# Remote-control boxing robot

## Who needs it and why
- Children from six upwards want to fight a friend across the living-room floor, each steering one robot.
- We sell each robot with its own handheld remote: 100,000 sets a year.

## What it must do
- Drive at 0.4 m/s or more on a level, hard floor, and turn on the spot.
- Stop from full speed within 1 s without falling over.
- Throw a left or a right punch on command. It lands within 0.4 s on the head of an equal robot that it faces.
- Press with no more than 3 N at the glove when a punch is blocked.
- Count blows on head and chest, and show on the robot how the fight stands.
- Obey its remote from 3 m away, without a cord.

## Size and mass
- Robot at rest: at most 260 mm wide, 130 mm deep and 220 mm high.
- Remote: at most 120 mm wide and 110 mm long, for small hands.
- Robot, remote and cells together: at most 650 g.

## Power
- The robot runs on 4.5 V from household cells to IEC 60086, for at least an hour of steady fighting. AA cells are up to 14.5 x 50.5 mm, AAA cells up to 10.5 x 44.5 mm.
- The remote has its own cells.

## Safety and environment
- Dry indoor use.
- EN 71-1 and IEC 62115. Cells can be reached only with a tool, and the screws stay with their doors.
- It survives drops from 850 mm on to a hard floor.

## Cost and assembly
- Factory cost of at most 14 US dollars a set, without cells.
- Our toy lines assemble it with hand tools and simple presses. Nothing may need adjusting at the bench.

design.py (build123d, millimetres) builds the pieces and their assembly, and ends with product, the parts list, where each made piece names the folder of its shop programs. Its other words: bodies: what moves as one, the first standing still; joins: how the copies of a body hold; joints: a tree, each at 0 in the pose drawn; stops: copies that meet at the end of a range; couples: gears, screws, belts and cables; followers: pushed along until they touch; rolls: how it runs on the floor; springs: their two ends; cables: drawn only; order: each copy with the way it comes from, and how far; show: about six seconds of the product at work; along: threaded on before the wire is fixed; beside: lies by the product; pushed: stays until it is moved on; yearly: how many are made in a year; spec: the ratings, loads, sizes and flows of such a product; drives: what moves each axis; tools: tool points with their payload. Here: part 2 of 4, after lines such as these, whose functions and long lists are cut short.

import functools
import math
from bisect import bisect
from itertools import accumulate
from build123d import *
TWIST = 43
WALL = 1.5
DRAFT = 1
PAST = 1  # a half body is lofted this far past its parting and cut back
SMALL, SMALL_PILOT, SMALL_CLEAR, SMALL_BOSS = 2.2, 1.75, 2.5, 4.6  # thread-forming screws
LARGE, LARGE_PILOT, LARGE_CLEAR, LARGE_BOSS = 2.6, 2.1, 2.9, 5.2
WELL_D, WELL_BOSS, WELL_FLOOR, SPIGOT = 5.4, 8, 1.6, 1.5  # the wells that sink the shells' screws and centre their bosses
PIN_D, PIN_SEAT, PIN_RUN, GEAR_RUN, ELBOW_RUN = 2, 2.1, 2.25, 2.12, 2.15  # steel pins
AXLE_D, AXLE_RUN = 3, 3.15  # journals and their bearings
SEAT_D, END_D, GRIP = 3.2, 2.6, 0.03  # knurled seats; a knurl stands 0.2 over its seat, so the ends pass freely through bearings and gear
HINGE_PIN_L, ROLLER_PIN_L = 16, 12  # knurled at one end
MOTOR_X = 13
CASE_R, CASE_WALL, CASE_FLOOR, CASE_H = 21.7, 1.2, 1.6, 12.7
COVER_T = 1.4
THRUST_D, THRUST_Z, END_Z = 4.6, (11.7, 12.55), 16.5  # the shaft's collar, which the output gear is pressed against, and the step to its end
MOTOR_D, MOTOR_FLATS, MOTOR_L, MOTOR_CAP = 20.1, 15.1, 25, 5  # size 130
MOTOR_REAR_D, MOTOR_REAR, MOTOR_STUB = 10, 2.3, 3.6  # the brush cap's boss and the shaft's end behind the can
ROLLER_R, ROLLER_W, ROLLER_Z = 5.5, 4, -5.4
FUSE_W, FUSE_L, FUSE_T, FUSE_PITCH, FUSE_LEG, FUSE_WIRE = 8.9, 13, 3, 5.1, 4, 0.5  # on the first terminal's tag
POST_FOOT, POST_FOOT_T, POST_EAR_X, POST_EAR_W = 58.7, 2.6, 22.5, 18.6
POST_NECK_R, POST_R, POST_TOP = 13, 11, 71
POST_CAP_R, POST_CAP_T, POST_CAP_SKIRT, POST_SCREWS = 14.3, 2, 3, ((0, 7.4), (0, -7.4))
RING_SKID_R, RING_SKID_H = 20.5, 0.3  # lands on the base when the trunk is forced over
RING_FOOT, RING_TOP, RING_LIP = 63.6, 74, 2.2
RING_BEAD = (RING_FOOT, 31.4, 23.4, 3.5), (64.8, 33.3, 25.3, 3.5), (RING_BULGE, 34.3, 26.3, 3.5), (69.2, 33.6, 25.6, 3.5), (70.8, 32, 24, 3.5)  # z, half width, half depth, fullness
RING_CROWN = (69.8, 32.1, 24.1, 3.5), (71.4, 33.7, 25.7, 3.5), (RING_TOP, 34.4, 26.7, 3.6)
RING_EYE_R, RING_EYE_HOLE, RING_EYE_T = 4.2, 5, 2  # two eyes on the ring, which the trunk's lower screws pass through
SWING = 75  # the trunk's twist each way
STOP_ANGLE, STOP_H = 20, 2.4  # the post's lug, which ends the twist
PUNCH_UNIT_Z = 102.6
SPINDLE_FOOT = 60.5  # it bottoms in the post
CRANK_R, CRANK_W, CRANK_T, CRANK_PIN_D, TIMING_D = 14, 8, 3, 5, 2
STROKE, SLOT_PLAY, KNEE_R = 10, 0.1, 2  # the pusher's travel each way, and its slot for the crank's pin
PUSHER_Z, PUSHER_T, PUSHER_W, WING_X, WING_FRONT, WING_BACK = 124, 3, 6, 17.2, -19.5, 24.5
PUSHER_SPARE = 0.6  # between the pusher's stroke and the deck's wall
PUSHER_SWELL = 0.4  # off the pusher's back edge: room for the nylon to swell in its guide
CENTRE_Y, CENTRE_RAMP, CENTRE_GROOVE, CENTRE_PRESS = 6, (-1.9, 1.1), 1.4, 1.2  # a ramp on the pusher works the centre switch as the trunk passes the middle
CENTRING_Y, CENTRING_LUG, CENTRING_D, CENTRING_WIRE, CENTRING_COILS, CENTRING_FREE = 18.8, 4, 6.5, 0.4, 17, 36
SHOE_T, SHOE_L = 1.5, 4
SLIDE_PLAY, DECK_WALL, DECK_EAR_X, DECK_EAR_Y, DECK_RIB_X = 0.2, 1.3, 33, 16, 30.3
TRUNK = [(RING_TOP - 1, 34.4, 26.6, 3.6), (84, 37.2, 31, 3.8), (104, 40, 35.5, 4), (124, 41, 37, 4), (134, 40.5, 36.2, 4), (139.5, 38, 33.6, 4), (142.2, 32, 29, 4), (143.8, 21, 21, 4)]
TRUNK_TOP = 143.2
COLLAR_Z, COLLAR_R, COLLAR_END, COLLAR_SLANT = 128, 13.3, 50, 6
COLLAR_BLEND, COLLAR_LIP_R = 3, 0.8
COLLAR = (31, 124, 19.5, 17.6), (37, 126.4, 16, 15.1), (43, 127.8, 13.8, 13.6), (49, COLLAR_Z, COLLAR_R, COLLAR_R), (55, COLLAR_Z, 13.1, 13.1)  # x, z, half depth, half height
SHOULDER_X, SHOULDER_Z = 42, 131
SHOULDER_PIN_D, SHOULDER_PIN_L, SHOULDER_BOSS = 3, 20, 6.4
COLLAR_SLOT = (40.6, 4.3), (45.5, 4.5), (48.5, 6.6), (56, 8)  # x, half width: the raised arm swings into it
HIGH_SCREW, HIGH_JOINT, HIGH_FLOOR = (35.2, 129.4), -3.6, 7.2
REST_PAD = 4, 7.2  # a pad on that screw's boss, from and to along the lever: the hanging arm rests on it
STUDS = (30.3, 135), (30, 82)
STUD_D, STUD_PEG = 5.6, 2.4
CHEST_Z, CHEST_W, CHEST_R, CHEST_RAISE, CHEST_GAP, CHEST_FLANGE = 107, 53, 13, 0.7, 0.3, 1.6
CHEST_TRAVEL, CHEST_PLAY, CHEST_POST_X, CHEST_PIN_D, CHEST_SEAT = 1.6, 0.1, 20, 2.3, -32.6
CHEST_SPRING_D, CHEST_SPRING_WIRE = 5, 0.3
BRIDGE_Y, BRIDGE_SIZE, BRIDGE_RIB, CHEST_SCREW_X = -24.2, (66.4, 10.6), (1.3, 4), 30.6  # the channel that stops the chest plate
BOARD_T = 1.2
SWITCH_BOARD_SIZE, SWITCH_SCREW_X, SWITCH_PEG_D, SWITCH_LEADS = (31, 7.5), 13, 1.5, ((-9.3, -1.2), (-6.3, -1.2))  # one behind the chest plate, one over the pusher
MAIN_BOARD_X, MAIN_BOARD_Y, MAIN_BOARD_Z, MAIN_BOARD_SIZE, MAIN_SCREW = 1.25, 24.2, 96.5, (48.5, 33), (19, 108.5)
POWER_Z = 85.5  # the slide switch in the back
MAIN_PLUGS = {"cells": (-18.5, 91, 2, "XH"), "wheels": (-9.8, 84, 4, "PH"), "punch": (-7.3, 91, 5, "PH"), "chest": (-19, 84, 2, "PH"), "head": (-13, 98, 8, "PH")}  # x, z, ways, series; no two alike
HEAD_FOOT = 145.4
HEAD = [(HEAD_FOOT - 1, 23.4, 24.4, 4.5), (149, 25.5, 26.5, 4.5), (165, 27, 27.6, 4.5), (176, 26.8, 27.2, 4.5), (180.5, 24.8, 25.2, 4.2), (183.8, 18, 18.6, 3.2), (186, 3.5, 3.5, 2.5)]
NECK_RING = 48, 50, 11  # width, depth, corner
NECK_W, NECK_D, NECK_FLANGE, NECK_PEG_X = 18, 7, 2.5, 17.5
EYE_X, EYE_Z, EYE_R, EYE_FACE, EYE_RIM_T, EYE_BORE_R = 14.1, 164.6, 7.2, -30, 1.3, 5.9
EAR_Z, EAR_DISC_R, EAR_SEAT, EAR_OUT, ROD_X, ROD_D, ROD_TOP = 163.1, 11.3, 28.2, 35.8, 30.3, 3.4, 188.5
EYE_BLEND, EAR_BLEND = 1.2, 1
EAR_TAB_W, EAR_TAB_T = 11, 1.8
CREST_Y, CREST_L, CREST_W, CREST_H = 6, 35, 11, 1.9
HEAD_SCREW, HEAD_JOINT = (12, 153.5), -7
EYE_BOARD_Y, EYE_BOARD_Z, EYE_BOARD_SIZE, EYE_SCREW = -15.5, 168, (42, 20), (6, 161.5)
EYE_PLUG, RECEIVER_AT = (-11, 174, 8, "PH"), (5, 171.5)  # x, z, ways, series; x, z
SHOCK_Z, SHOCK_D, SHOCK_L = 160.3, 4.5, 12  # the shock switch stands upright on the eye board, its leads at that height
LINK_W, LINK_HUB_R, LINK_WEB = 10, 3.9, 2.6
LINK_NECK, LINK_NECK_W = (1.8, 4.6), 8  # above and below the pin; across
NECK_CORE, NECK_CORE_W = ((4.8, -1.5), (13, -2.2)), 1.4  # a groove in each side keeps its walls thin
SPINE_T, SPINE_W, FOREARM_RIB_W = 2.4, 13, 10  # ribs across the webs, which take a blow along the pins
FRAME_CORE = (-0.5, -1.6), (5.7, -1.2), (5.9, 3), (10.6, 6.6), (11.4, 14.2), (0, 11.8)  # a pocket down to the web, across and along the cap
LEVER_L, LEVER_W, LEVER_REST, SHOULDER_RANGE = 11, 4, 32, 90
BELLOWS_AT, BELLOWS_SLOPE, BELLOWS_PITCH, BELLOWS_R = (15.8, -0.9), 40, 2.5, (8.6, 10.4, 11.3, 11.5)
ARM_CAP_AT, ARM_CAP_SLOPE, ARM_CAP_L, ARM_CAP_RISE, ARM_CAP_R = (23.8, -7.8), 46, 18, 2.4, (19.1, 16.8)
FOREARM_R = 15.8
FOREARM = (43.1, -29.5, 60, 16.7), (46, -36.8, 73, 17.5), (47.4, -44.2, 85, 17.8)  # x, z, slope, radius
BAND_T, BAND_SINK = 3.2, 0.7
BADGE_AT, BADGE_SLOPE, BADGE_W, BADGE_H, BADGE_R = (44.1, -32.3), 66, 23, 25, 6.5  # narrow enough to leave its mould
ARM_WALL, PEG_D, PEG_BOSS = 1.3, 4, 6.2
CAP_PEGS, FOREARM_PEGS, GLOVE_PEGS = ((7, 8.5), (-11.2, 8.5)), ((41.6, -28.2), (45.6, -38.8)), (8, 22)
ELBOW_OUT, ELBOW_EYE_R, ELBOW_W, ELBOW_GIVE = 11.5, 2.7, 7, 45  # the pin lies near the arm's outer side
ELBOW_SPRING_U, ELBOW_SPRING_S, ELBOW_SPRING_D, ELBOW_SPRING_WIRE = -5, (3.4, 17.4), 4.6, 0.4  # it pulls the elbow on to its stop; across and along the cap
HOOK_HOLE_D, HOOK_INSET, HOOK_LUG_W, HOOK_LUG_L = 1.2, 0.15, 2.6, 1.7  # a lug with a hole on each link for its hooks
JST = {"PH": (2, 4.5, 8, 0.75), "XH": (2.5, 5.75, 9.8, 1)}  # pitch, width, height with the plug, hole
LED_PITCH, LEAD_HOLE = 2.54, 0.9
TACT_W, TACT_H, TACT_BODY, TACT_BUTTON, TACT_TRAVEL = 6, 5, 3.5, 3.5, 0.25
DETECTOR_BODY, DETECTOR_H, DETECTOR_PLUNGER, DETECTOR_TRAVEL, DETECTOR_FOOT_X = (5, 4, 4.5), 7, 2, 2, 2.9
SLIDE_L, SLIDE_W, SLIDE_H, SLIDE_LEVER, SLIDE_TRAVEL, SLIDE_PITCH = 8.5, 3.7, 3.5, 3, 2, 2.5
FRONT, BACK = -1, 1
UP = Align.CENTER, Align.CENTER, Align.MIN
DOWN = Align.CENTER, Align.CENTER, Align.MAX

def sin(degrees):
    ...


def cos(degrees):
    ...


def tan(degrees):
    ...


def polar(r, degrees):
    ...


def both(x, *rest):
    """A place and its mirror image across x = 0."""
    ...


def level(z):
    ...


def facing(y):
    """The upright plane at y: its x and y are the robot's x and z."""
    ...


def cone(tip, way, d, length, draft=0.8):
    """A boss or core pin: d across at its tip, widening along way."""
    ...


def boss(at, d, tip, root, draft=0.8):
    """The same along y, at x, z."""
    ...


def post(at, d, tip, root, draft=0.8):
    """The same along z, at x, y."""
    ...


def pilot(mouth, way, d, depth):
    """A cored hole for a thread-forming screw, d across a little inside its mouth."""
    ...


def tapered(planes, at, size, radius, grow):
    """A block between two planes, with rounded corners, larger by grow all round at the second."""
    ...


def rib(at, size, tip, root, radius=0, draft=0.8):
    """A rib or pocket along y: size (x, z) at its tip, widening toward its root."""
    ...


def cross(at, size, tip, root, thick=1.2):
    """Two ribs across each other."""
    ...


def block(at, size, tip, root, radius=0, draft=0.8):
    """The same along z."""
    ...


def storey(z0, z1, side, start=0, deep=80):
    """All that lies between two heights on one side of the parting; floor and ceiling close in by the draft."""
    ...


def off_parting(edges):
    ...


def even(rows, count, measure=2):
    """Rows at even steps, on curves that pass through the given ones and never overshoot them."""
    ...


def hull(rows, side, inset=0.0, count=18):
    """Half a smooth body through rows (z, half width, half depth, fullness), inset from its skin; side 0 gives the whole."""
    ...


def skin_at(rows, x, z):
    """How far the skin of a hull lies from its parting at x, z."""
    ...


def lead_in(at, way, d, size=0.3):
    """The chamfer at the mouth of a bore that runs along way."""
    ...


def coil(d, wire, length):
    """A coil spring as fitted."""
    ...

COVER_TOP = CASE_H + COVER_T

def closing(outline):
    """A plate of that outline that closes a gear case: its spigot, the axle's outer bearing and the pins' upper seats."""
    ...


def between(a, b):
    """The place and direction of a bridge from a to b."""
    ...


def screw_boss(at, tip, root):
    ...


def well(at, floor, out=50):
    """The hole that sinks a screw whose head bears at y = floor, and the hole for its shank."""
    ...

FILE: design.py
def make_cell_fuse():
    """A radial resettable fuse; its legs start at y = 0."""
    with BuildPart() as fuse:
        with BuildSketch(Pos(0, FUSE_LEG + FUSE_L / 2)):
            RectangleRounded(FUSE_W, FUSE_L, 2)
        extrude(amount=FUSE_T / 2, both=True)
        fillet(fuse.edges().filter_by(Axis.Z, reverse=True), 0.8)
        with Locations(*both(FUSE_PITCH / 2, FUSE_LEG / 2 + 0.5)):
            Box(FUSE_WIRE, FUSE_LEG + 1, FUSE_WIRE)
    return fuse.part


def make_cell(d, length, nub):
    with BuildPart() as cell:
        Cylinder(d / 2, length - 1.2, align=UP)
        chamfer(cell.edges().filter_by(GeomType.CIRCLE), 0.4)
        Cylinder(nub / 2, length, align=UP)
    return cell.part


def make_tail_roller():
    with BuildPart() as roller:
        Cylinder(ROLLER_R, ROLLER_W)
        fillet(roller.edges().filter_by(GeomType.CIRCLE), 1.6)  # crowned, so that it skids in a turn
        Hole(PIN_RUN / 2)
    return roller.part


# ================================================================ waist and punch drive

CRANK_Z = PUNCH_UNIT_Z + END_Z
SLOT_X, DWELL_R = CRANK_PIN_D / 2 + SLOT_PLAY, CRANK_R + CRANK_PIN_D / 2
KNEE_Y = math.sqrt((DWELL_R + KNEE_R) ** 2 - (STROKE + SLOT_X + KNEE_R) ** 2)
PUSHED = CRANK_R * sin(TWIST) - SLOT_X - KNEE_R + math.sqrt((CRANK_PIN_D / 2 + KNEE_R) ** 2 - (KNEE_Y - CRANK_R * cos(TWIST)) ** 2)
DECK_Z = PUNCH_UNIT_Z + COVER_TOP
PUSHER_FOOT, PUSHER_TOP = PUSHER_Z - PUSHER_T / 2, PUSHER_Z + PUSHER_T / 2
LID_Z = PUSHER_TOP + SLIDE_PLAY
PUSHER_END = STROKE + PUSHER_SPARE
DECK_SIZE = 2 * (WING_X + PUSHER_END), WING_BACK - WING_FRONT + 2 * SLIDE_PLAY
DECK_AT = 0, (WING_FRONT + WING_BACK) / 2
CENTRING_L = (DECK_SIZE[0] - CENTRING_LUG) / 2 - SHOE_T - 0.05  # each spring, with the trunk straight
LID_SCREWS = (-12, WING_FRONT - 3), (12, WING_FRONT - 3), (0, WING_BACK + 3)
CENTRE_BOARD_Z = PUSHER_TOP - CENTRE_PRESS + DETECTOR_H


def nose(lift):
    """Where the middle of the pusher's round nose lies when it holds the arm at that lift."""
    slant = lift - LEVER_REST
    return SHOULDER_X + (SHOULDER_Z - PUSHER_Z) * tan(slant) - (LEVER_W + PUSHER_T) / 2 / cos(slant)


NOSE_X = round(nose(0) - 0.1, 1)
HOOK = min((k / 20 for k in range(20 * SHOULDER_RANGE)), key=lambda lift: abs(nose(lift) - NOSE_X - PUSHED))


def stop_sector(r, angle, top):
    """A slice of a disc on the post's shoulder, toward the front."""
    return Solid.make_cylinder(r, top - RING_FOOT, Plane((0, 0, RING_FOOT), x_dir=polar(1, -90 - angle / 2), z_dir=(0, 0, 1)), angle)


def make_waist_post():
    with BuildPart() as hub:
        add(block((0, 0), (2 * POST_EAR_X, POST_EAR_W), POST_FOOT, POST_FOOT + POST_FOOT_T, 1, 0))
        add([post((0, 0), 2 * POST_NECK_R - 0.1, RING_FOOT, POST_FOOT), post((0, 0), 2 * POST_R - 0.2, POST_TOP, RING_FOOT)])
        chamfer(hub.edges().group_by(Axis.Z)[-1], 0.4)
        add(stop_sector(POST_NECK_R - 0.1, STOP_ANGLE, RING_FOOT + STOP_H))
        add(post((0, 0), 2 * (POST_R - 1.6), POST_TOP, POST_FOOT), mode=Mode.SUBTRACT)  # the wires rise through it
        add([block((0, 0), (1.4, 2 * POST_R - 2), POST_FOOT, POST_TOP), block((POST_R / 2 - 0.5, 0), (POST_R - 1, 1.4), POST_FOOT, POST_TOP), post((0, 0), 5.8, POST_FOOT, POST_TOP)])
        add([post(at, SMALL_BOSS, POST_TOP - 7, POST_TOP) for at in POST_SCREWS])
        add([pilot((*at, POST_TOP), (0, 0, -1), SMALL_PILOT, 5.8) for at in POST_SCREWS], mode=Mode.SUBTRACT)
        add([post((0, 0), END_D - GRIP, SPINDLE_FOOT, POST_TOP, 0), lead_in((0, 0, POST_TOP), (0, 0, -1), END_D - GRIP)], mode=Mode.SUBTRACT)
    return hub.part


def make_post_cap():
    """Holds the waist ring, and with it the trunk, down on the post's shoulder, so that a push or a pull doesn't reach the spindle."""
    foot, top = POST_TOP - POST_CAP_SKIRT, POST_TOP + POST_CAP_T
    with BuildPart() as cap:
        add(post((0, 0), 2 * POST_CAP_R, top, foot))
        add(post((0, 0), 2 * (POST_CAP_R - 1.3), POST_TOP, foot), mode=Mode.SUBTRACT)
        with BuildSketch(level(POST_TOP)) as way:  # for the wires and their plugs
            Circle(POST_R - 1.8)
            with Locations((-2.6, 0)):
                Rectangle(POST_R, 12, align=(Align.MAX, Align.CENTER), mode=Mode.INTERSECT)
            fillet(way.vertices(), 0.8)
        extrude(amount=POST_CAP_T, mode=Mode.SUBTRACT)
        fillet(cap.faces().sort_by(Axis.Z)[-1].inner_wires()[0].edges(), 0.7)  # so that it doesn't chafe them
        add([post((0, 0), AXLE_D + 0.3, POST_TOP, top, 0), *[post(at, SMALL_CLEAR, POST_TOP, top, 0) for at in POST_SCREWS]], mode=Mode.SUBTRACT)
    return cap.part


def ring_core(inset, foot, top, draft):
    """An upright body with the outline of the trunk's open end, inset from its skin."""
    _, wide, deep, n = even(TRUNK, 2)[0]
    more = (top - foot) * tan(draft)
    return hull([(foot, wide - inset - more, deep - inset - more, n), (top, wide - inset, deep - inset, n)], 0, count=2)


def stop_track():
    return stop_sector(POST_NECK_R + 0.1, 2 * SWING + STOP_ANGLE, RING_FOOT + STOP_H + 0.2)


def ring_eye(way):
    """It stands on the ring's floor and wall, and is caught on the spigot of a trunk screw."""
    x, z = STUDS[1]
    wall, floor = TRUNK[0][1] - WALL - 0.5, RING_FOOT + WALL - 0.5
    with BuildPart() as eye:
        with BuildSketch(Plane.XZ):
            corners = (x - RING_EYE_R, z), (x - RING_EYE_R - 0.4, floor), (wall - 0.6, floor), (wall, RING_TOP + RING_LIP - 0.5), (x + RING_EYE_R, z)
            Polygon(*[(way * u, v) for u, v in corners][::way], align=None)
            with Locations((way * x, z)):
                Circle(RING_EYE_R)
                Circle(RING_EYE_HOLE / 2, mode=Mode.SUBTRACT)
        extrude(amount=RING_EYE_T, both=True)
        add(block((0, 0), (100, RING_EYE_T - 0.1), z + RING_EYE_R, floor, draft=0.6), mode=Mode.INTERSECT)
    return eye.part


def make_waist_ring():
    floor, top = RING_FOOT + WALL, RING_TOP + RING_LIP
    with BuildPart() as ring:
        add([hull(RING_BEAD, 0, count=9), hull(RING_CROWN, 0, count=4)])
        fillet(ring.edges().group_by(Axis.Z)[-1], 0.5)
        add(ring_core(WALL - 0.1, RING_TOP - 1, top, -DRAFT))  # a lip that keys it in the trunk
        add(ring_core(WALL + 1.2, floor, top + 1, DRAFT), mode=Mode.SUBTRACT)
        add([post((0, 0), 2 * POST_R + 3.4, POST_TOP - SLIDE_PLAY, floor - 0.5), stop_sector(POST_NECK_R + 1.3, 2 * SWING + STOP_ANGLE + 16, RING_FOOT + STOP_H + 1.4)])
        add(block((MOTOR_X + MOTOR_REAR_D / 2 + 1.3, 0), (2, 5), PUNCH_UNIT_Z - MOTOR_L - 0.1, floor - 0.5))  # holds the motor in its sleeve
        add([ring_eye(way) for way in (-1, 1)])
        with BuildSketch(level(RING_FOOT)):
            Circle(RING_SKID_R + 1)
            Circle(RING_SKID_R - 1, mode=Mode.SUBTRACT)
        extrude(amount=-RING_SKID_H)
        add([post((0, 0), 2 * POST_R + 0.1, POST_TOP + 8, RING_FOOT, 0.6), lead_in((0, 0, RING_FOOT), (0, 0, 1), 2 * POST_R + 0.5)], mode=Mode.SUBTRACT)
        add(stop_track(), mode=Mode.SUBTRACT)
    return ring.part


def make_punch_deck():
    """Closes the waist's gear case, and carries the pusher."""
    outer = [size + 2 * DECK_WALL for size in DECK_SIZE]
    with BuildSketch() as outline:
        Circle(CASE_R - 0.1)
        with Locations(DECK_AT):
            RectangleRounded(outer[0] + 0.6, outer[1] + 0.6, 1.8)
        with Locations(*LID_SCREWS):
            Circle(SMALL_BOSS / 2 + 0.4)
        with Locations(*both(DECK_EAR_X - 4, DECK_EAR_Y - 4), *both(DECK_EAR_X - 4, 4 - DECK_EAR_Y)):
            RectangleRounded(8, 8, 1)
    with BuildPart() as deck:
        add(block(DECK_AT, outer, LID_Z, DECK_Z, 1.5))
        add([post(at, SMALL_BOSS, LID_Z, DECK_Z) for at in LID_SCREWS])
        add(block(DECK_AT, (DECK_SIZE[0] - 0.15, DECK_SIZE[1] - 0.15), DECK_Z, LID_Z), mode=Mode.SUBTRACT)
        add([block(at, (6, PUSHER_W + 0.6), PUSHER_FOOT - 0.3, LID_Z) for at in both(DECK_SIZE[0] / 2, 0)], mode=Mode.SUBTRACT)
        # rails under the pusher's edges and the springs
        add([block((0, y), (DECK_SIZE[0] + 1, 2), PUSHER_FOOT - 0.1, DECK_Z) for y in (WING_FRONT + 0.2, WING_BACK - 0.2)])
        add([block((0, CENTRING_Y + y), (DECK_SIZE[0] + 1, 1), PUSHER_Z - CENTRING_D / 2 + 0.1, DECK_Z) for y in (-1.8, 1.8)])
        add(block((0, CENTRING_Y), (CENTRING_LUG - 0.05, 3.6), PUSHER_FOOT - SLIDE_PLAY, DECK_Z))  # stops both shoes at the middle
        add(block((0, CENTRING_Y), (1.5, 2), PUSHER_FOOT - 4.6, PUSHER_FOOT), mode=Mode.SUBTRACT)
        add(Pos(0, 0, PUNCH_UNIT_Z) * closing(outline.sketch))
        add([pilot((*at, LID_Z), (0, 0, -1), SMALL_PILOT, LID_Z - DECK_Z) for at in LID_SCREWS], mode=Mode.SUBTRACT)
        add(post((0, -CRANK_R), TIMING_D, DECK_Z - COVER_T, DECK_Z, 0), mode=Mode.SUBTRACT)  # with the trunk straight, a peg here times the crank as it is pressed on
    return deck.part


def make_punch_lid():
    hood = PUSHER_Z + CENTRING_D / 2 + 0.2
    with BuildPart() as lid:
        with BuildSketch(level(LID_Z)):
            with Locations(DECK_AT):
                RectangleRounded(DECK_SIZE[0] + 2 * DECK_WALL, DECK_SIZE[1] + 2 * DECK_WALL, 1.5)
            with Locations(*LID_SCREWS):
                Circle(SMALL_BOSS / 2 + 0.2)
                Circle(SMALL_CLEAR / 2, mode=Mode.SUBTRACT)
        extrude(amount=COVER_T)
        add(block((0, CENTRING_Y), (DECK_SIZE[0] + 2.3, CENTRING_D + 2.8), hood + 1.2, LID_Z + 1, 1))
        # two hoods that keep the springs straight; the web between them stops the shoes
        add([block(at, ((DECK_SIZE[0] - CENTRING_LUG) / 2, CENTRING_D + 0.3), hood, LID_Z) for at in both((DECK_SIZE[0] + CENTRING_LUG) / 4, CENTRING_Y)], mode=Mode.SUBTRACT)
        # the centre switch's board lies face down on a boss and a peg
        add([post(at, d, CENTRE_BOARD_Z, LID_Z + 1) for at, d in zip(both(SWITCH_SCREW_X, CENTRE_Y), (SMALL_BOSS, 3))])
        add(post((-SWITCH_SCREW_X, CENTRE_Y), SWITCH_PEG_D, CENTRE_BOARD_Z + BOARD_T + 0.4, CENTRE_BOARD_Z))
        add([pilot((SWITCH_SCREW_X, CENTRE_Y, CENTRE_BOARD_Z), (0, 0, -1), SMALL_PILOT, CENTRE_BOARD_Z - LID_Z),
             block((0, CENTRE_Y), [size + 0.6 for size in DETECTOR_BODY[:2]], LID_Z, LID_Z + COVER_T, draft=0)], mode=Mode.SUBTRACT)
    return lid.part


def make_waist_crank():
    """It stands still on the spindle, pressed down to the step; the trunk turns the pusher past its pin."""
    top = CRANK_Z + CRANK_T
    with BuildPart() as crank:
        with BuildSketch(level(CRANK_Z)):
            with Locations((CRANK_R / 2, 0)):
                SlotCenterToCenter(CRANK_R, CRANK_W)
        extrude(amount=CRANK_T)
        add(post((CRANK_R, 0), CRANK_PIN_D, top + PUSHER_T, top, 0))
        chamfer(crank.edges().group_by(Axis.Z)[-1], 0.3)
        add([post((0, 0), END_D - GRIP, CRANK_Z, top, 0), lead_in((0, 0, CRANK_Z), (0, 0, 1), END_D - GRIP, 0.1), post((CRANK_R, 0), TIMING_D, CRANK_Z, top + PUSHER_T, 0)], mode=Mode.SUBTRACT)
    return crank.part


def crank_slot():
    """A slot that opens into two arcs. At the end of the stroke one of them lies about the spindle, so the arm stays up while the trunk turns on."""
    with BuildSketch() as slot:
        with Locations((STROKE, 0)):
            Circle(DWELL_R)
        with Locations((-STROKE, 0)):
            Circle(DWELL_R, mode=Mode.INTERSECT)
        Rectangle(2 * SLOT_X, 2 * DWELL_R + 0.6)
        with Locations((0, SLOT_X + 0.5 - CRANK_R * cos(SWING))):
            Rectangle(2 * DWELL_R, 2 * DWELL_R, align=(Align.CENTER, Align.MAX), mode=Mode.INTERSECT)
        fillet(slot.vertices(), KNEE_R)
    return slot.sketch


def make_pusher():
    with BuildPart() as pusher:
        with BuildSketch(Plane.XZ):  # the bar, with a round nose at each end
            with Locations((0, PUSHER_Z)):
                SlotCenterToCenter(2 * NOSE_X, PUSHER_T)
        extrude(amount=PUSHER_W / 2, both=True)
        with BuildSketch(level(PUSHER_FOOT)):
            with Locations((0, WING_FRONT)):
                Rectangle(2 * WING_X, WING_BACK - WING_FRONT - PUSHER_SWELL, align=(Align.CENTER, Align.MIN))
            with Locations(*both((CENTRING_LUG + WING_X) / 2, CENTRING_Y)):  # a slot for each spring, a lug between them
                Rectangle(WING_X, CENTRING_D + 0.4, mode=Mode.SUBTRACT)
            with Locations((0, 11.2)):
                RectangleRounded(2 * WING_X - 8, 3.6, 1.5, mode=Mode.SUBTRACT)
        extrude(amount=PUSHER_T)
        extrude(Pos(0, 0, PUSHER_FOOT) * crank_slot(), PUSHER_T, mode=Mode.SUBTRACT)
        with BuildSketch(facing(CENTRE_Y)):  # the centre switch's plunger runs up this ramp out of its groove
            floor, end = PUSHER_TOP - CENTRE_GROOVE, PUSHER_END + DETECTOR_PLUNGER
            Polygon((CENTRE_RAMP[0], PUSHER_TOP), (CENTRE_RAMP[1], floor), (end, floor), (end, PUSHER_TOP), align=None)
        extrude(amount=DETECTOR_PLUNGER / 2 + 0.6, both=True, mode=Mode.SUBTRACT)
    return pusher.part


def make_spring_shoe():
    """It rests on the deck's stop until the pusher's lug takes it along, so that the spring is preloaded at the middle."""
    with BuildPart() as shoe:
        Cylinder(CENTRING_D / 2 - 0.05, SHOE_T, align=UP)
        add(post((0, 0), CENTRING_D - 2 * CENTRING_WIRE - 0.5, SHOE_L, SHOE_T))
        chamfer(shoe.edges().group_by(Axis.Z)[-1], 0.3)
        add(post((0, 0), 2.6, SHOE_T, SHOE_L), mode=Mode.SUBTRACT)
    return shoe.part


def make_left_centring_spring():
    return coil(CENTRING_D, CENTRING_WIRE, CENTRING_L)


def make_right_centring_spring():
    return coil(CENTRING_D, CENTRING_WIRE, CENTRING_L - PUSHED)


# ================================================================ trunk

def collar(way, inset):
    return Solid.make_loft([Wire.make_ellipse(deep - inset, high - inset, Plane((way * x, 0, z), x_dir=(0, 1, 0), z_dir=(1, 0, 0))) for x, z, deep, high in COLLAR])


@functools.cache
def trunk_hull(side, inset):
    return hull(TRUNK, side, inset, 22)


@functools.cache
def trunk_body(side, inset):
    """Half the trunk with its collars; the insets run out through the open ends."""
    kept = storey(RING_TOP + 0.1 - 5 * bool(inset), TRUNK_TOP - inset, side, -PAST / 2 * bool(inset))
    with BuildPart() as body:
        add(trunk_hull(side, inset) & kept)
        for way in (-1, 1):
            end = Plane((way * (COLLAR_END + 2 * bool(inset)), 0, COLLAR_Z), z_dir=(way, side * tan(DRAFT), -tan(COLLAR_SLANT)))
            add(collar(way, inset).split(end, Keep.BOTTOM) & kept)
            if not inset:
                fillet(off_parting(body.edges(Select.NEW)), COLLAR_BLEND)
                fillet(off_parting(body.faces().sort_by(Axis((0, 0, 0), (way, 0, 0)))[-1].edges()), COLLAR_LIP_R)
    return body.part


def trunk_notches(side):
    """Open to the parting: the slots of the collars, the neck's opening and the neck ring's peg holes."""
    slots = [Solid.extrude(Face(Wire.make_polygon([(way * x, y, SHOULDER_Z + 4) for x, y in (*COLLAR_SLOT, *[(x, -y) for x, y in COLLAR_SLOT[::-1]])])), (0, 0, 12)) for way in (-1, 1)]
    neck = rib((0, TRUNK_TOP), (NECK_W + 0.1, 6), side * (NECK_D + 0.1), -side)
    return [*slots, neck, *[post(at, 3.2, TRUNK_TOP - 3, TRUNK_TOP + 2, 0) for at in both(NECK_PEG_X, 0)]]


def chest_outline(more, tip, root):
    return rib((0, CHEST_Z), (CHEST_W + 2 * more, CHEST_W + 2 * more), tip, root, CHEST_R + more, 0.6)


def stud_seat(at):
    return 1.2 - skin_at(TRUNK, *at)


def power_slot():
    """A window for a fingertip; the switch's frame closes it from behind."""
    return rib((0, POWER_Z), (SLIDE_L + 0.7, SLIDE_W + 0.7), MAIN_BOARD_Y + BOARD_T + SLIDE_H - 1, 40, 1.2)


def rest_pad(way):
    """It lies along the back of the hanging arm's lever, and is drafted from its tip like the boss that it stands on."""
    lever = Pos(SHOULDER_X, SHOULDER_Z) * Rot(0, 0, -90 - LEVER_REST)
    middle = (lever * Pos(sum(REST_PAD) / 2, -LEVER_W / 2 - 1.08)).position
    planes = [Plane((way * middle.X, y, middle.Y), x_dir=(way * sin(LEVER_REST), 0, cos(LEVER_REST)), z_dir=(0, 1, 0)) for y in (HIGH_JOINT, HIGH_FLOOR - 1)]
    return tapered(planes, (0, 0), (REST_PAD[1] - REST_PAD[0], 2), 0, 0.1)


def low_well(at):
    return well(at, LOW_JOINT + SPIGOT + WELL_FLOOR)


LOW_JOINT = RING_EYE_T / 2 + 0.05  # the lower bosses leave room between them for the waist ring's eyes


def trunk_half(side):
    high, low, studs = both(*HIGH_SCREW), both(*STUDS[1]), [at for place in STUDS for at in both(*place)]
    deep = side * 40
    with BuildPart() as half:
        for way in (-1, 1):
            # a forked rib for each ear of the punch deck
            add(rib((way * DECK_RIB_X, DECK_Z - COVER_T / 2), (1.2, 6.4), side * (DECK_EAR_Y - 4), deep, draft=0.6))
            add(rib((way * DECK_RIB_X, DECK_Z - COVER_T / 2), (4, COVER_T + 0.1), side * (DECK_EAR_Y + 0.1), 0), mode=Mode.SUBTRACT)
            add(boss((way * SHOULDER_X, SHOULDER_Z), SHOULDER_BOSS, side * (LINK_W / 2 + 0.25), side * 16))
        if side == FRONT:
            add([*[screw_boss(at, HIGH_JOINT, deep) for at in high], *[screw_boss(at, -LOW_JOINT, deep) for at in low]])
            add([boss(at, STUD_D + 2.6, stud_seat(at) + 1.3, deep) for at in studs])
            add([boss(at, SMALL_BOSS, BRIDGE_Y, deep) for at in both(CHEST_SCREW_X, CHEST_Z)])
        else:
            add([*[boss(at, WELL_BOSS, HIGH_FLOOR - WELL_FLOOR, deep) for at in high], *[boss(at, WELL_BOSS, LOW_JOINT, deep) for at in low]])
            add([rib((x * 1.11, z + 0.9), (3, 4), HIGH_FLOOR - WELL_FLOOR, deep) for x, z in high])  # ties each well to the shoulder's boss
            add([boss(at, SMALL_BOSS, MAIN_BOARD_Y + BOARD_T, deep) for at in both(*MAIN_SCREW)])
            add([rib(at, (1.2, 4), MAIN_BOARD_Y + BOARD_T, deep) for at in both(6.6, POWER_Z + 2)])  # under the board, beside its switch
            add(rib((MAIN_PLUGS["cells"][0] + 1.5, POWER_Z + 1.8), (5, 1.2), MAIN_BOARD_Y + BOARD_T, deep))  # and between its sockets
        add(trunk_body(side, WALL / 2), mode=Mode.INTERSECT)
        add(trunk_body(side, 0) - trunk_body(side, WALL))
        add(trunk_notches(side), mode=Mode.SUBTRACT)
        add([boss(at, SHOULDER_PIN_D + 0.05, side * (SHOULDER_PIN_L / 2 + 0.1), side * LINK_W / 2) for at in both(SHOULDER_X, SHOULDER_Z)], mode=Mode.SUBTRACT)
        if side == FRONT:
            add([boss(at, LARGE_BOSS - 0.4, LOW_JOINT + SPIGOT, -LOW_JOINT - 1) for at in low])
            add([*[pilot((x, LOW_JOINT + SPIGOT, z), (0, -1, 0), LARGE_PILOT, 19) for x, z in low], *[pilot((x, HIGH_JOINT, z), (0, -1, 0), LARGE_PILOT, 20) for x, z in high]], mode=Mode.SUBTRACT)
            add([hole for at in studs for hole in (boss(at, STUD_D + 0.15, stud_seat(at), deep), boss(at, STUD_PEG + 0.05, stud_seat(at) + 4, deep))], mode=Mode.SUBTRACT)
            add([pilot((x, BRIDGE_Y, z), (0, -1, 0), SMALL_PILOT, 5.8) for x, z in both(CHEST_SCREW_X, CHEST_Z)], mode=Mode.SUBTRACT)
            add(chest_outline(0, -20, -40), mode=Mode.SUBTRACT)
        else:
            add([*[screw_boss(at, HIGH_JOINT, HIGH_FLOOR - 1) for at in high], rest_pad(1), rest_pad(-1)])
            add([hole for at in high for hole in (boss(at, WELL_D, HIGH_FLOOR, 50), boss(at, LARGE_CLEAR - 0.1, HIGH_JOINT, HIGH_FLOOR + 1, 0.6))], mode=Mode.SUBTRACT)
            add([hole for at in low for hole in (*low_well(at), boss(at, LARGE_BOSS - 0.25, LOW_JOINT + SPIGOT, 0))], mode=Mode.SUBTRACT)
            add([*[pilot((x, MAIN_BOARD_Y + BOARD_T, z), (0, 1, 0), SMALL_PILOT, 8) for x, z in both(*MAIN_SCREW)], power_slot()], mode=Mode.SUBTRACT)
    return half.part


def make_trunk_front():
    return trunk_half(FRONT)


def make_trunk_back():
    return trunk_half(BACK)


def make_stud():
    with BuildPart() as stud:
        with BuildSketch(Plane.XZ):
            with BuildLine():
                Polyline((0, 3.3), (0, -3), (STUD_PEG / 2 - 0.2, -3), (STUD_PEG / 2, -2.6), (STUD_PEG / 2, 0), (STUD_D / 2, 0), (STUD_D / 2, 1.2))
                TangentArc((0, 3.3), (STUD_D / 2, 1.2), tangent=(1, 0))
            make_face()
        revolve(axis=Axis.Z)
    return stud.part


def chest_layer(inset, shift, more):
    """The trunk's front at that inset, moved back by shift, within the plate's outline."""
    return Pos(0, shift) * trunk_hull(FRONT, inset) & chest_outline(more, -45 + 5 * shift, -12 + shift)


def make_chest_plate():
    """The target: it stands a little proud of the trunk, and its flange bears on the wall from inside."""
    stop = BRIDGE_Y - CHEST_TRAVEL
    with BuildPart() as plate:
        add(cross((0, CHEST_Z), 5, BRIDGE_Y - BOARD_T - DETECTOR_H - CHEST_PLAY, -40, 1.8))  # strikes the switch
        for at in both(CHEST_POST_X, CHEST_Z):  # guide posts: wherever the plate is hit, the switch has closed before a shoulder lands on the bridge
            add([*cross(at, CHEST_SPRING_D + 0.4, CHEST_SEAT, -40), boss(at, 4, stop, -40), boss(at, CHEST_PIN_D, BRIDGE_Y + WALL + 0.2, stop - 0.5)])
        add(Pos(0, 0.1) * trunk_hull(FRONT, 0), mode=Mode.INTERSECT)
        face = chest_layer(0, -CHEST_RAISE, -CHEST_GAP - 0.2) + chest_layer(WALL, 0.03, CHEST_FLANGE - 0.4)
        add(face - Pos(0, 1.4) * trunk_hull(FRONT, WALL) - chest_layer(WALL, -CHEST_RAISE, -CHEST_GAP - 1.9))
    return plate.part


def make_chest_spring():
    return coil(CHEST_SPRING_D, CHEST_SPRING_WIRE, BRIDGE_Y - CHEST_SEAT)


def make_chest_bridge():
    """A channel across the trunk, z to the front: it seats the springs, takes the blow from the plate's posts and carries the switch's board."""
    (long, wide), (thick, high) = BRIDGE_SIZE, BRIDGE_RIB
    with BuildPart() as bridge:
        with BuildSketch():
            RectangleRounded(long, wide, 1.5)
            with Locations(*both(CHEST_SCREW_X, 0)):
                Circle(SMALL_CLEAR / 2, mode=Mode.SUBTRACT)
            with Locations(*both(CHEST_POST_X, 0)):
                Circle(CHEST_PIN_D / 2 + 0.25, mode=Mode.SUBTRACT)
            with Locations(between(*SWITCH_LEADS)):  # room for the leads' solder
                SlotCenterToCenter(math.dist(*SWITCH_LEADS), 2.4, mode=Mode.SUBTRACT)
        extrude(amount=-WALL)
        add([block((0, way * ((wide - thick) / 2 - 0.1)), (2 * CHEST_SCREW_X, thick - 0.1), high, 0) for way in (-1, 1)])
        with BuildSketch(Plane.XZ):  # the ribs fall away under the plate's flange
            Polygon((CHEST_POST_X + 2, high), (long / 2, 0.5), (long / 2, high), align=None)
            mirror(about=Plane.YZ)
        extrude(amount=wide, both=True, mode=Mode.SUBTRACT)
        add([post((SWITCH_SCREW_X, 0), SMALL_BOSS, -4.7, -1), post((-SWITCH_SCREW_X, 0), SWITCH_PEG_D, BOARD_T + 0.4, 0)])
        add(pilot((SWITCH_SCREW_X, 0, 0), (0, 0, -1), SMALL_PILOT, 5), mode=Mode.SUBTRACT)
    return bridge.part


def board(outline, holes):
    """A bare circuit board; holes are (x, y, d)."""
    with BuildPart() as laminate:
        extrude(outline, BOARD_T)
        add([post((x, y), d, 0, BOARD_T, 0) for x, y, d in holes], mode=Mode.SUBTRACT)
    return laminate.part


def plain_outline(size, radius):
    with BuildSketch() as outline:
        RectangleRounded(*size, radius)
    return outline.sketch


SWITCH_HOLES = (SWITCH_SCREW_X, 0, SMALL_CLEAR), (-SWITCH_SCREW_X, 0, SWITCH_PEG_D + 0.2)
MAIN_HOLES = both(MAIN_SCREW[0], MAIN_SCREW[1] - MAIN_BOARD_Z, SMALL_CLEAR)
EYE_HOLES = both(EYE_SCREW[0], EYE_SCREW[1] - EYE_BOARD_Z, SMALL_CLEAR)


def plug_pins(x, z, ways, series):
    return [(x + (k - (ways - 1) / 2) * JST[series][0], z) for k in range(ways)]


def plug_holes(plug, middle):
    return [(x, z - middle, JST[plug[3]][3]) for x, z in plug_pins(*plug)]


def make_switch_board():
    return board(plain_outline(SWITCH_BOARD_SIZE, 1.5), [*SWITCH_HOLES, *[(*at, LEAD_HOLE) for at in SWITCH_LEADS]])

def make_main_board():
    pins = [hole for plug in MAIN_PLUGS.values() for hole in plug_holes(plug, MAIN_BOARD_Z)]
    return board(Pos(MAIN_BOARD_X, 0) * plain_outline(MAIN_BOARD_SIZE, 4), [*MAIN_HOLES, *pins, *[(k * SLIDE_PITCH, POWER_Z - MAIN_BOARD_Z, LEAD_HOLE) for k in (-1, 0, 1)]])


def make_eye_board():
    pairs = *both(EYE_X, EYE_Z), (0, SHOCK_Z)
    leads = *[(x + k * LED_PITCH / 2, z) for x, z in pairs for k in (-1, 1)], *[(RECEIVER_AT[0] + k * LED_PITCH, RECEIVER_AT[1]) for k in (-1, 0, 1)]
    return board(plain_outline(EYE_BOARD_SIZE, 3), [*EYE_HOLES, *plug_holes(EYE_PLUG, EYE_BOARD_Z), *[(x, z - EYE_BOARD_Z, LEAD_HOLE) for x, z in leads]])


def make_detector_body():
    with BuildPart() as body:
        Box(*DETECTOR_BODY, align=UP)
        add(post((0, 0), DETECTOR_PLUNGER + 0.1, 1, DETECTOR_H, 0), mode=Mode.SUBTRACT)
        with Locations(*both(DETECTOR_FOOT_X - 0.1, 0)):
            Box(1, 1.2, 0.3, align=UP)  # solder feet
    return body.part


def make_detector_plunger():
    with BuildPart() as plunger:
        add(post((0, 0), DETECTOR_PLUNGER, DETECTOR_TRAVEL + 1, DETECTOR_H - DETECTOR_PLUNGER / 2, 0))
        with Locations((0, 0, DETECTOR_H - DETECTOR_PLUNGER / 2)):
            Sphere(DETECTOR_PLUNGER / 2, arc_size1=0, align=UP)
    return plunger.part


def make_shock_switch():
    """A spring round a pin in a sealed tube. It lies along y, its leads bent into the board."""
    with BuildPart() as switch:
        add(cone((0, 1.5, SHOCK_D / 2), (0, 1, 0), SHOCK_D, SHOCK_L, 0))
        fillet(switch.edges().filter_by(GeomType.CIRCLE), 0.5)
        with Locations(*both(LED_PITCH / 2, -0.25, SHOCK_D / 2 + 0.25)):
            Box(0.5, 2, 0.5, align=(Align.CENTER, Align.MIN, Align.MAX))
            Box(0.5, 0.5, SHOCK_D / 2 + BOARD_T + 1.25, align=(Align.CENTER, Align.MIN, Align.MAX))
    return switch.part


def make_tact_body(angled=False):
    """Its button points along z; the angled one lies on its -y side."""
    with BuildPart() as body:
        Box(TACT_W, TACT_W, TACT_BODY, align=UP)
        with Locations((0, 0, TACT_BODY)):
            Cylinder(TACT_BUTTON / 2 + 0.1, 2.6, mode=Mode.SUBTRACT)
        with Locations((0, 0.15 - TACT_W / 2, 0) if angled else (0, 0, 0.15)), GridLocations(*((4.5, 0, 2, 1) if angled else (7.4, 4.5, 2, 2))):
            Box(*((0.7, 0.3, 4) if angled else (1.6, 0.7, 0.3)))  # solder feet
    return body.part


def make_tact_button():
    with BuildPart() as button:
        with Locations((0, 0, TACT_H)):
            Cylinder(TACT_BUTTON / 2, TACT_H - TACT_BODY + 0.8, align=DOWN)
        chamfer(button.edges().group_by(Axis.Z)[-1], 0.15)
    return button.part


def make_slide_body():
    with BuildPart() as body:
        Box(SLIDE_L, SLIDE_W, SLIDE_H, align=UP)
        with Locations((0, 0, SLIDE_H)):
            Box(SLIDE_TRAVEL + 2.04, 1.7, 2, mode=Mode.SUBTRACT)
        with GridLocations(SLIDE_PITCH, 0, 3, 1):
            Box(0.6, 0.4, 3.2, align=DOWN)
    return body.part


def make_slide_lever():
    with BuildPart() as lever:
        with Locations((-SLIDE_TRAVEL / 2, 0, SLIDE_H - 0.95)):
            Box(2, 1.5, SLIDE_LEVER + 0.95, align=UP)
    return lever.part


def make_plug(ways, series="PH"):
    """A keyed header with its plug in it."""
    pitch, wide, high, _ = JST[series]
    long = (ways + 1) * pitch - 0.1
    with BuildPart() as plug:
        with Locations((0, -0.55)):
            Box(long, wide, 0.75 * high, align=UP)
            Box(long - 1.6, wide - 1.5, high, align=UP)
        with Locations((0, wide / 2 - 1.3)):
            Box(1.2, 1.5, high - 1, align=UP)  # key
        with GridLocations(pitch, 0, ways, 1):
            Box(pitch / 4, pitch / 4, 2.6, align=DOWN)
    return plug.part


def make_lamp():
    """A 5 mm light-emitting diode."""
    with BuildPart() as lamp:
        Cylinder(2.5, 8.6, align=UP)
        fillet(lamp.edges().group_by(Axis.Z)[-1], 2.4)
        Cylinder(2.9, 1, align=UP)
        with GridLocations(LED_PITCH, 0, 2, 1):
            Box(0.5, 0.5, 4, align=DOWN)
    return lamp.part


# ================================================================ head

@functools.cache
def head_hull(side, inset):
    return hull(HEAD, side, inset, 20)


@functools.cache
def head_body(side, inset):
    """Half the head with the neck that the trunk grips."""
    with BuildPart() as body:
        add(head_hull(side, inset) & storey(HEAD_FOOT + inset, 200, side, -PAST / 2 * bool(inset)))
        foot = TRUNK_TOP - WALL - 1.7 - inset
        add(rib((0, (foot + HEAD_FOOT + 3) / 2), (NECK_W - 1.8 * inset, HEAD_FOOT + 3 - foot), -side * PAST / 4 * bool(inset), side * (NECK_D - 0.9 * inset), draft=-0.8))
    return body.part


def head_notches(side):
    """Open to the parting: the slots for the ears' tabs and the window under the crest."""
    ears = [rib(at, (8, EAR_TAB_W - 3), side * (EAR_TAB_T / 2 + 0.05), -side, draft=0) for at in both(EAR_SEAT - 1, EAR_Z)]
    end = CREST_Y + side * (CREST_L / 2 - 3)
    return [*ears, rib((0, 185), (CREST_W - 3.6, 12), end, -side)]


def head_half(side):
    screws, eyes, deep = both(*HEAD_SCREW), both(EYE_X, EYE_Z), side * 30
    with BuildPart() as half:
        add([screw_boss(at, HEAD_JOINT, deep) if side == FRONT else boss(at, WELL_BOSS, HEAD_JOINT, deep) for at in screws])
        if side == FRONT:
            add([boss(at, SMALL_BOSS, EYE_BOARD_Y, deep) for at in both(*EYE_SCREW)])
        add(head_body(side, WALL / 2), mode=Mode.INTERSECT)
        with BuildPart(mode=Mode.PRIVATE) as skin:
            add(head_body(side, 0))
            add(rib((0, TRUNK_TOP - WALL - 0.95), (NECK_W + 2 * NECK_FLANGE, 1.5), 0, side * (NECK_D + NECK_FLANGE), draft=-0.8))
            seats = rib((0, EAR_Z), (2 * EAR_SEAT, 40), 0, side * 20, draft=-0.8)
            add([cone((way * (EAR_SEAT + 0.2), 0, EAR_Z), (-way, 0, 0), 2 * EAR_DISC_R + 0.5, 3.2, 12) & seats for way in (-1, 1)])
            fillet(off_parting(skin.edges(Select.NEW)), EAR_BLEND)
            if side == FRONT:
                add([boss(at, 2 * EYE_R, EYE_FACE, -22.5, 3) for at in eyes])
                fillet(skin.edges(Select.NEW), EYE_BLEND)
        add(skin.part - head_body(side, WALL))
        add(head_notches(side), mode=Mode.SUBTRACT)
        if side == FRONT:
            add([boss(at, LARGE_BOSS - 0.4, HEAD_JOINT + SPIGOT, HEAD_JOINT - 1) for at in screws])
            add([pilot((x, HEAD_JOINT + SPIGOT, z), (0, -1, 0), LARGE_PILOT, 16.5) for x, z in screws], mode=Mode.SUBTRACT)
            add([pilot((x, EYE_BOARD_Y, z), (0, -1, 0), SMALL_PILOT, 10) for x, z in both(*EYE_SCREW)], mode=Mode.SUBTRACT)
            add([hole for at in eyes for hole in (boss(at, 2 * EYE_BORE_R - 2, -22, EYE_FACE), boss(at, 2 * EYE_BORE_R + 0.1, EYE_FACE + 1.2, EYE_FACE - 1))], mode=Mode.SUBTRACT)
        else:
            add([boss(at, WELL_BOSS, HEAD_JOINT, 1) for at in screws])
            add([hole for at in screws for hole in (*well(at, HEAD_JOINT + SPIGOT + WELL_FLOOR), boss(at, LARGE_BOSS - 0.25, HEAD_JOINT + SPIGOT, HEAD_JOINT - 1))], mode=Mode.SUBTRACT)
    return half.part


def make_head_front():
    return head_half(FRONT)


def make_head_back():
    return head_half(BACK)


def make_neck_ring():
    with BuildPart() as ring:
        with BuildSketch(level(TRUNK_TOP)):
            RectangleRounded(*NECK_RING)
        extrude(amount=HEAD_FOOT - TRUNK_TOP)
        fillet(ring.edges().filter_by(Axis.Z, reverse=True), 0.8)
        add(block((0, 0), (2 * NECK_PEG_X - 6, NECK_RING[1] - 13), TRUNK_TOP, HEAD_FOOT, 4, 0), mode=Mode.SUBTRACT)
        add([post(at, 2.9, TRUNK_TOP - 2.5, TRUNK_TOP) for at in both(NECK_PEG_X, 0)])
    return ring.part


def make_eye_lens():
    with BuildPart() as lens:
        with BuildSketch(Plane.XZ):
            with BuildLine():
                Polyline((0, 0.9), (0, -1.2), (EYE_BORE_R - 0.1, -1.2), (EYE_BORE_R - 0.1, 0), (EYE_BORE_R - 0.5, 0), (EYE_BORE_R - 0.5, 0.4))
                TangentArc((0, 0.9), (EYE_BORE_R - 0.5, 0.4), tangent=(1, 0))
            make_face()
        revolve(axis=Axis.Z)
    return lens.part


def make_eye_rim():
    with BuildPart() as rim:
        with BuildSketch():
            Circle(EYE_R)
            Circle(EYE_BORE_R - 0.45, mode=Mode.SUBTRACT)
        extrude(amount=EYE_RIM_T)
        fillet(rim.edges().group_by(Axis.Z)[-1], 0.55)
    return rim.part


def make_ear():
    """z outward from the head's middle, y up: a domed disc with a rod that bends aside when knocked, and a notched tab that the head's halves close on."""
    wall = HEAD[2][1] - WALL
    with BuildPart() as ear:
        with BuildSketch(Plane.XZ) as profile:
            with BuildLine():
                Polyline((EAR_DISC_R, ROD_X + 2), (EAR_DISC_R, EAR_SEAT), (EAR_DISC_R - 1.4, EAR_SEAT), (EAR_DISC_R - 1.5, ROD_X + 1.2))
                TangentArc((0, EAR_OUT - 1.5), (EAR_DISC_R - 1.5, ROD_X + 1.2), tangent=(1, 0))
                Line((0, EAR_OUT - 1.5), (0, EAR_OUT))
                TangentArc((0, EAR_OUT), (EAR_DISC_R, ROD_X + 2), tangent=(1, 0))
            make_face()
            fillet(profile.vertices().group_by(Axis.X)[-1].sort_by(Axis.Y)[-1], 1.6)
        revolve(axis=Axis.Z)
        add(cone((0, ROD_TOP - EAR_Z, ROD_X), (0, -1, 0), ROD_D, ROD_TOP - EAR_Z - EAR_DISC_R + 0.9, 0))
        fillet(ear.edges().group_by(Axis.Y)[-1], 0.8)
        add(block((0, 0), (EAR_TAB_T - 0.25, EAR_TAB_W), wall - 2.3, EAR_OUT - 1.1))
        add(ear_notches(), mode=Mode.SUBTRACT)
    return ear.part


def ear_notches(reach=3):
    wall = HEAD[2][1] - WALL - 0.6
    return [Solid.make_box(2 * reach, 2.5, EAR_SEAT - wall, Plane((-reach, y, wall))) for y in (EAR_TAB_W / 2 - 1.6, -EAR_TAB_W / 2 - 0.9)]


def make_crest():
    """The milky window over the infrared receiver; it is glued on the crown."""
    top = HEAD[-1][0] + CREST_H
    with BuildPart() as crest:
        with BuildSketch(level(178)):
            with Locations((0, CREST_Y)):
                RectangleRounded(CREST_W + 0.4, CREST_L + 0.4, 4.5)
        extrude(amount=12, taper=2)
        with Locations((0, 0, top - 70)):
            Sphere(70, rotation=(90, 0, 0), mode=Mode.INTERSECT)
        fillet(crest.faces().filter_by(GeomType.SPHERE).edges(), 0.8)
        add([head_hull(side, 0) & storey(170, 200, side) for side in (FRONT, BACK)], mode=Mode.SUBTRACT)
    return crest.part


# ================================================================ arms

def across(x, z, slope):
    """The plane square to the arm at x, z, where it runs at slope below the level: its x is outward, its z toward the glove."""
    return Plane((x, 0, z), x_dir=(sin(slope), 0, cos(slope)), z_dir=(cos(slope), 0, -sin(slope)))


def flat(plane, u, s):
    """A point of such a plane's section as x, z."""
    point = plane.from_local_coords((u, 0, s))
    return point.X, point.Z


ARM_CAP = across(*ARM_CAP_AT, ARM_CAP_SLOPE)
ARM_CAP_TOP = across(*flat(ARM_CAP, 0, -ARM_CAP_RISE), BELLOWS_SLOPE)
ELBOW = ARM_CAP.offset(ARM_CAP_L + BAND_T / 2)
ELBOW_AT = flat(ELBOW, ELBOW_OUT, 0)
ELBOW_SPRING_L = ELBOW_SPRING_S[1] - ELBOW_SPRING_S[0]
HOOK_HOLES = [flat(ARM_CAP, ELBOW_SPRING_U, s - way * HOOK_INSET) for s, way in zip(ELBOW_SPRING_S, (-1, 1))]
WRIST = across(*FOREARM[-1][:3]).offset(BAND_T / 2)
GLOVE_PLANE = WRIST.offset(BAND_T / 2)
GLOVE_PEGS_AT = [flat(GLOVE_PLANE, 0, s) for s in GLOVE_PEGS]
BADGE = Plane((BADGE_AT[0], 0, BADGE_AT[1]), x_dir=(0, 1, 0), z_dir=(sin(BADGE_SLOPE), 0, cos(BADGE_SLOPE)))


def make_upper_link():
    """Hub, lever and ribbed neck; its web runs through the cap to the elbow, stiffened by a spine and by a frame round the outer peg."""
    bellows = across(*BELLOWS_AT, BELLOWS_SLOPE)
    foot, last, window = ARM_CAP_L + 0.1, 3 * BELLOWS_PITCH, ELBOW_SPRING_U - ELBOW_SPRING_D / 2 - 0.3
    with BuildPart() as link:
        add([boss((0, 0), 2 * LINK_HUB_R - 0.15, way * LINK_W / 2, 0) for way in (-1, 1)])
        with BuildSketch(Plane.XZ):
            with Locations(Rot(0, 0, -90 - LEVER_REST) * Pos(LEVER_L / 2, 0)):
                SlotCenterToCenter(LEVER_L, LEVER_W)
        extrude(amount=PUSHER_W / 2, both=True)
        with BuildSketch(Plane.XZ):  # a gusset from the lever to the neck
            Polygon((0, 0), polar(LEVER_L, -90 - LEVER_REST), polar(LEVER_L + 0.1, -82 - LEVER_REST), (6, -LINK_NECK[1]), align=None)
        extrude(amount=LINK_WEB / 2, both=True)
        neck = (0, -LINK_NECK[1] + 0.8), (2, -LINK_NECK[1]), flat(bellows, -6, 0), flat(bellows, 2.2, 0), (0, LINK_NECK[0])
        spine = flat(bellows, -SPINE_T, 0), flat(ARM_CAP, -SPINE_T / 2, 14.5), flat(ARM_CAP, SPINE_T / 2, 14.5), flat(bellows, 0, 0)
        frame = flat(bellows, -SPINE_T / 2, last), *[flat(ARM_CAP, u, s) for u, s in ((0, 14), (7.6, 15), (ELBOW_OUT - ELBOW_EYE_R + 0.3, foot + 1.5), (ELBOW_OUT + ELBOW_EYE_R - 0.3, foot + 1.5), (12.8, 6), (7.6, 2))], flat(bellows, 7.6, last)
        with BuildSketch(Plane.XZ):
            Polygon(*frame, align=None)
        extrude(amount=ELBOW_W / 2, both=True, taper=0.8)
        with BuildSketch(Plane.XZ) as pocket:
            Polygon(*[flat(ARM_CAP, *at) for at in FRAME_CORE[::-1]], align=None)
            fillet(pocket.vertices(), 1.2)
        extrude(amount=ELBOW_W, both=True, taper=-0.8, mode=Mode.SUBTRACT)
        for corners, wide in ((neck, LINK_NECK_W), (spine, SPINE_W)):
            with BuildSketch(Plane.XZ):
                Polygon(*corners, align=None)
            extrude(amount=wide / 2, both=True, taper=0.8)
        for way in (-1, 1):
            with BuildSketch(facing(way * LINK_WEB / 2)):
                with Locations(between(*NECK_CORE)):
                    SlotCenterToCenter(math.dist(*NECK_CORE), NECK_CORE_W)
            extrude(amount=-way * LINK_NECK_W / 2, taper=-1, mode=Mode.SUBTRACT)
        add([boss(ELBOW_AT, 2 * ELBOW_EYE_R - 0.1, way * ELBOW_W / 2, 0) for way in (-1, 1)])
        for k, r in enumerate(BELLOWS_R):
            plane = bellows.offset(k * BELLOWS_PITCH)
            with BuildSketch(Plane(plane.origin, x_dir=plane.x_dir, z_dir=(0, 1, 0))) as section:
                Polygon((0, -0.8), (r, -0.55), (r, 0.55), (0, 0.8), align=None)
                fillet([v for v in section.vertices() if v.X > 1], 0.4)
            revolve(axis=Axis(plane.origin, plane.z_dir))
        with BuildSketch(Plane.XZ):
            edge = [(BELLOWS_R[0] - 1.2, 0), (BELLOWS_R[1] - 1.2, BELLOWS_PITCH), (BELLOWS_R[3] - 2.2, last)]
            Polygon(*[flat(bellows, -u, s) for u, s in edge],
                    *[flat(ARM_CAP, u, s) for u, s in ((-8.8, 1.2), (-13, 2.8), (-14.6, 6), (-14.6, 11), (-12.6, 12.4), (window, 12.4), (window, ELBOW_SPRING_S[0]),
                                                       (-1.6, ELBOW_SPRING_S[0]), (-0.8, foot), (2.4, foot), (3.4, foot - 1),  # the elbow's stop
                                                       (ELBOW_OUT - 3.4, foot - 1), (ELBOW_OUT, foot), (12, 6), (8.6, 3))],
                    *[flat(bellows, u, s) for u, s in edge[::-1]], align=None)
            lug = [(-HOOK_LUG_W / 2, -1), (-HOOK_LUG_W / 2, HOOK_LUG_L), (HOOK_LUG_W / 2, HOOK_LUG_L), (HOOK_LUG_W / 2, -1)]
            Polygon(*[flat(ARM_CAP, ELBOW_SPRING_U + u, ELBOW_SPRING_S[0] + s) for u, s in lug], align=None)
        extrude(amount=LINK_WEB / 2, both=True)
        holes = [((0, 0), SHOULDER_PIN_D + 0.2), (ELBOW_AT, ELBOW_RUN), (HOOK_HOLES[0], HOOK_HOLE_D), *[(flat(ARM_CAP, *at), PEG_D + 0.2) for at in CAP_PEGS]]
        add([boss(at, d, -LINK_W / 2, LINK_W / 2, 0) for at, d in holes], mode=Mode.SUBTRACT)
    return link.part


def band(plane, r):
    """A black disc between two segments, thinner away from the parting for draft."""
    with BuildPart() as disc:
        with BuildSketch(plane.offset(-BAND_T)):
            Circle(r)
        extrude(amount=2 * BAND_T)
        with BuildSketch(Plane(plane.origin, x_dir=plane.z_dir, z_dir=plane.x_dir)):
            half = BAND_T / 2 - 0.1
            Polygon((half, 0), (half - 0.25, 20), (0.25 - half, 20), (-half, 0), (0.25 - half, -20), (half - 0.25, -20), align=None)
        extrude(amount=20, both=True, mode=Mode.INTERSECT)
    return disc.part


def elbow_fork():
    """The gap for the upper link's eye."""
    return Solid.make_box(30, ELBOW_W + 0.4, 8, Plane(ELBOW.from_local_coords((ELBOW_OUT - ELBOW_EYE_R - 0.6, -ELBOW_W / 2 - 0.2, -4.6)), x_dir=ELBOW.x_dir, z_dir=ELBOW.z_dir))


def make_lower_link():
    """The two black bands, on a ribbed web that carries forearm and glove."""
    inner = FOREARM_R - ARM_WALL - 0.25
    with BuildPart() as link:
        add([boss(ELBOW_AT, 2 * ELBOW_EYE_R - 0.15, way * HINGE_PIN_L / 2, 0) & ELBOW * post((0, 0), 2 * inner, -5, 5, 0) for way in (-1, 1)])
        add([band(ELBOW, FOREARM_R - BAND_SINK - 0.1), band(WRIST, FOREARM[-1][3] - BAND_SINK)])
        with BuildSketch(Plane.XZ):
            stations = [(ELBOW, 6, 0), *[(across(*row[:3]), 5, 0) for row in FOREARM], (GLOVE_PLANE, 7, 3), (GLOVE_PLANE, 4.5, GLOVE_PEGS[1])]
            Polygon(*[flat(plane, -u, s) for plane, u, s in stations], *[flat(plane, u, s) for plane, u, s in stations[::-1]], align=None)
            with Locations(GLOVE_PEGS_AT[1]):
                Circle(4.6)
            with Locations(*FOREARM_PEGS, *GLOVE_PEGS_AT):
                Circle(PEG_D / 2 + 0.1, mode=Mode.SUBTRACT)
            side = (HOOK_LUG_W / 2, ELBOW_SPRING_S[1] - HOOK_LUG_L), (HOOK_LUG_W / 2, ELBOW_SPRING_S[1]), (2.4, ARM_CAP_L + 1)
            lug = *[(-u, s) for u, s in side[::-1]], *side  # for the spring
            Polygon(*[flat(ARM_CAP, ELBOW_SPRING_U + u, s) for u, s in lug[::-1]], align=None)
            with Locations(HOOK_HOLES[1]):
                Circle(HOOK_HOLE_D / 2, mode=Mode.SUBTRACT)
        extrude(amount=LINK_WEB / 2, both=True)
        with BuildSketch(Plane.XZ):
            stations = [(ELBOW, 6.2), *[(across(*row[:3]), 5.2) for row in FOREARM[:-1]], (WRIST, 5.2)]
            Polygon(*[flat(plane, u - 2, 0) for plane, u in stations], *[flat(plane, u, 0) for plane, u in stations[::-1]], align=None)
        extrude(amount=FOREARM_RIB_W / 2, both=True, taper=0.8)
        add([elbow_fork(), boss(ELBOW_AT, PIN_D - GRIP, -15, 15, 0)], mode=Mode.SUBTRACT)
    return link.part


def make_elbow_spring():
    return coil(ELBOW_SPRING_D, ELBOW_SPRING_WIRE, ELBOW_SPRING_L)  # its hooks aren't drawn


def arm_half(shell, middle, side, pegs, sockets):
    """A half shell with the bosses that clamp the link's web: crossed ribs that end in a peg, and tubes that take the other half's."""
    web = side * LINK_WEB / 2
    with BuildPart() as half:
        add([*[leaf for at in pegs for leaf in cross(at, PEG_BOSS, web, side * 25, 1.4)], *[boss(at, PEG_BOSS, web, side * 25, 0.6) - boss(at, PEG_D - 0.3, side * 25, web, 0.6) for at in sockets]])
        add(middle, mode=Mode.INTERSECT)
        add([shell, *[leaf for at in pegs for leaf in cross(at, PEG_D - 0.35, -side * 4.5, web + side * 0.5)]])
    return half.part
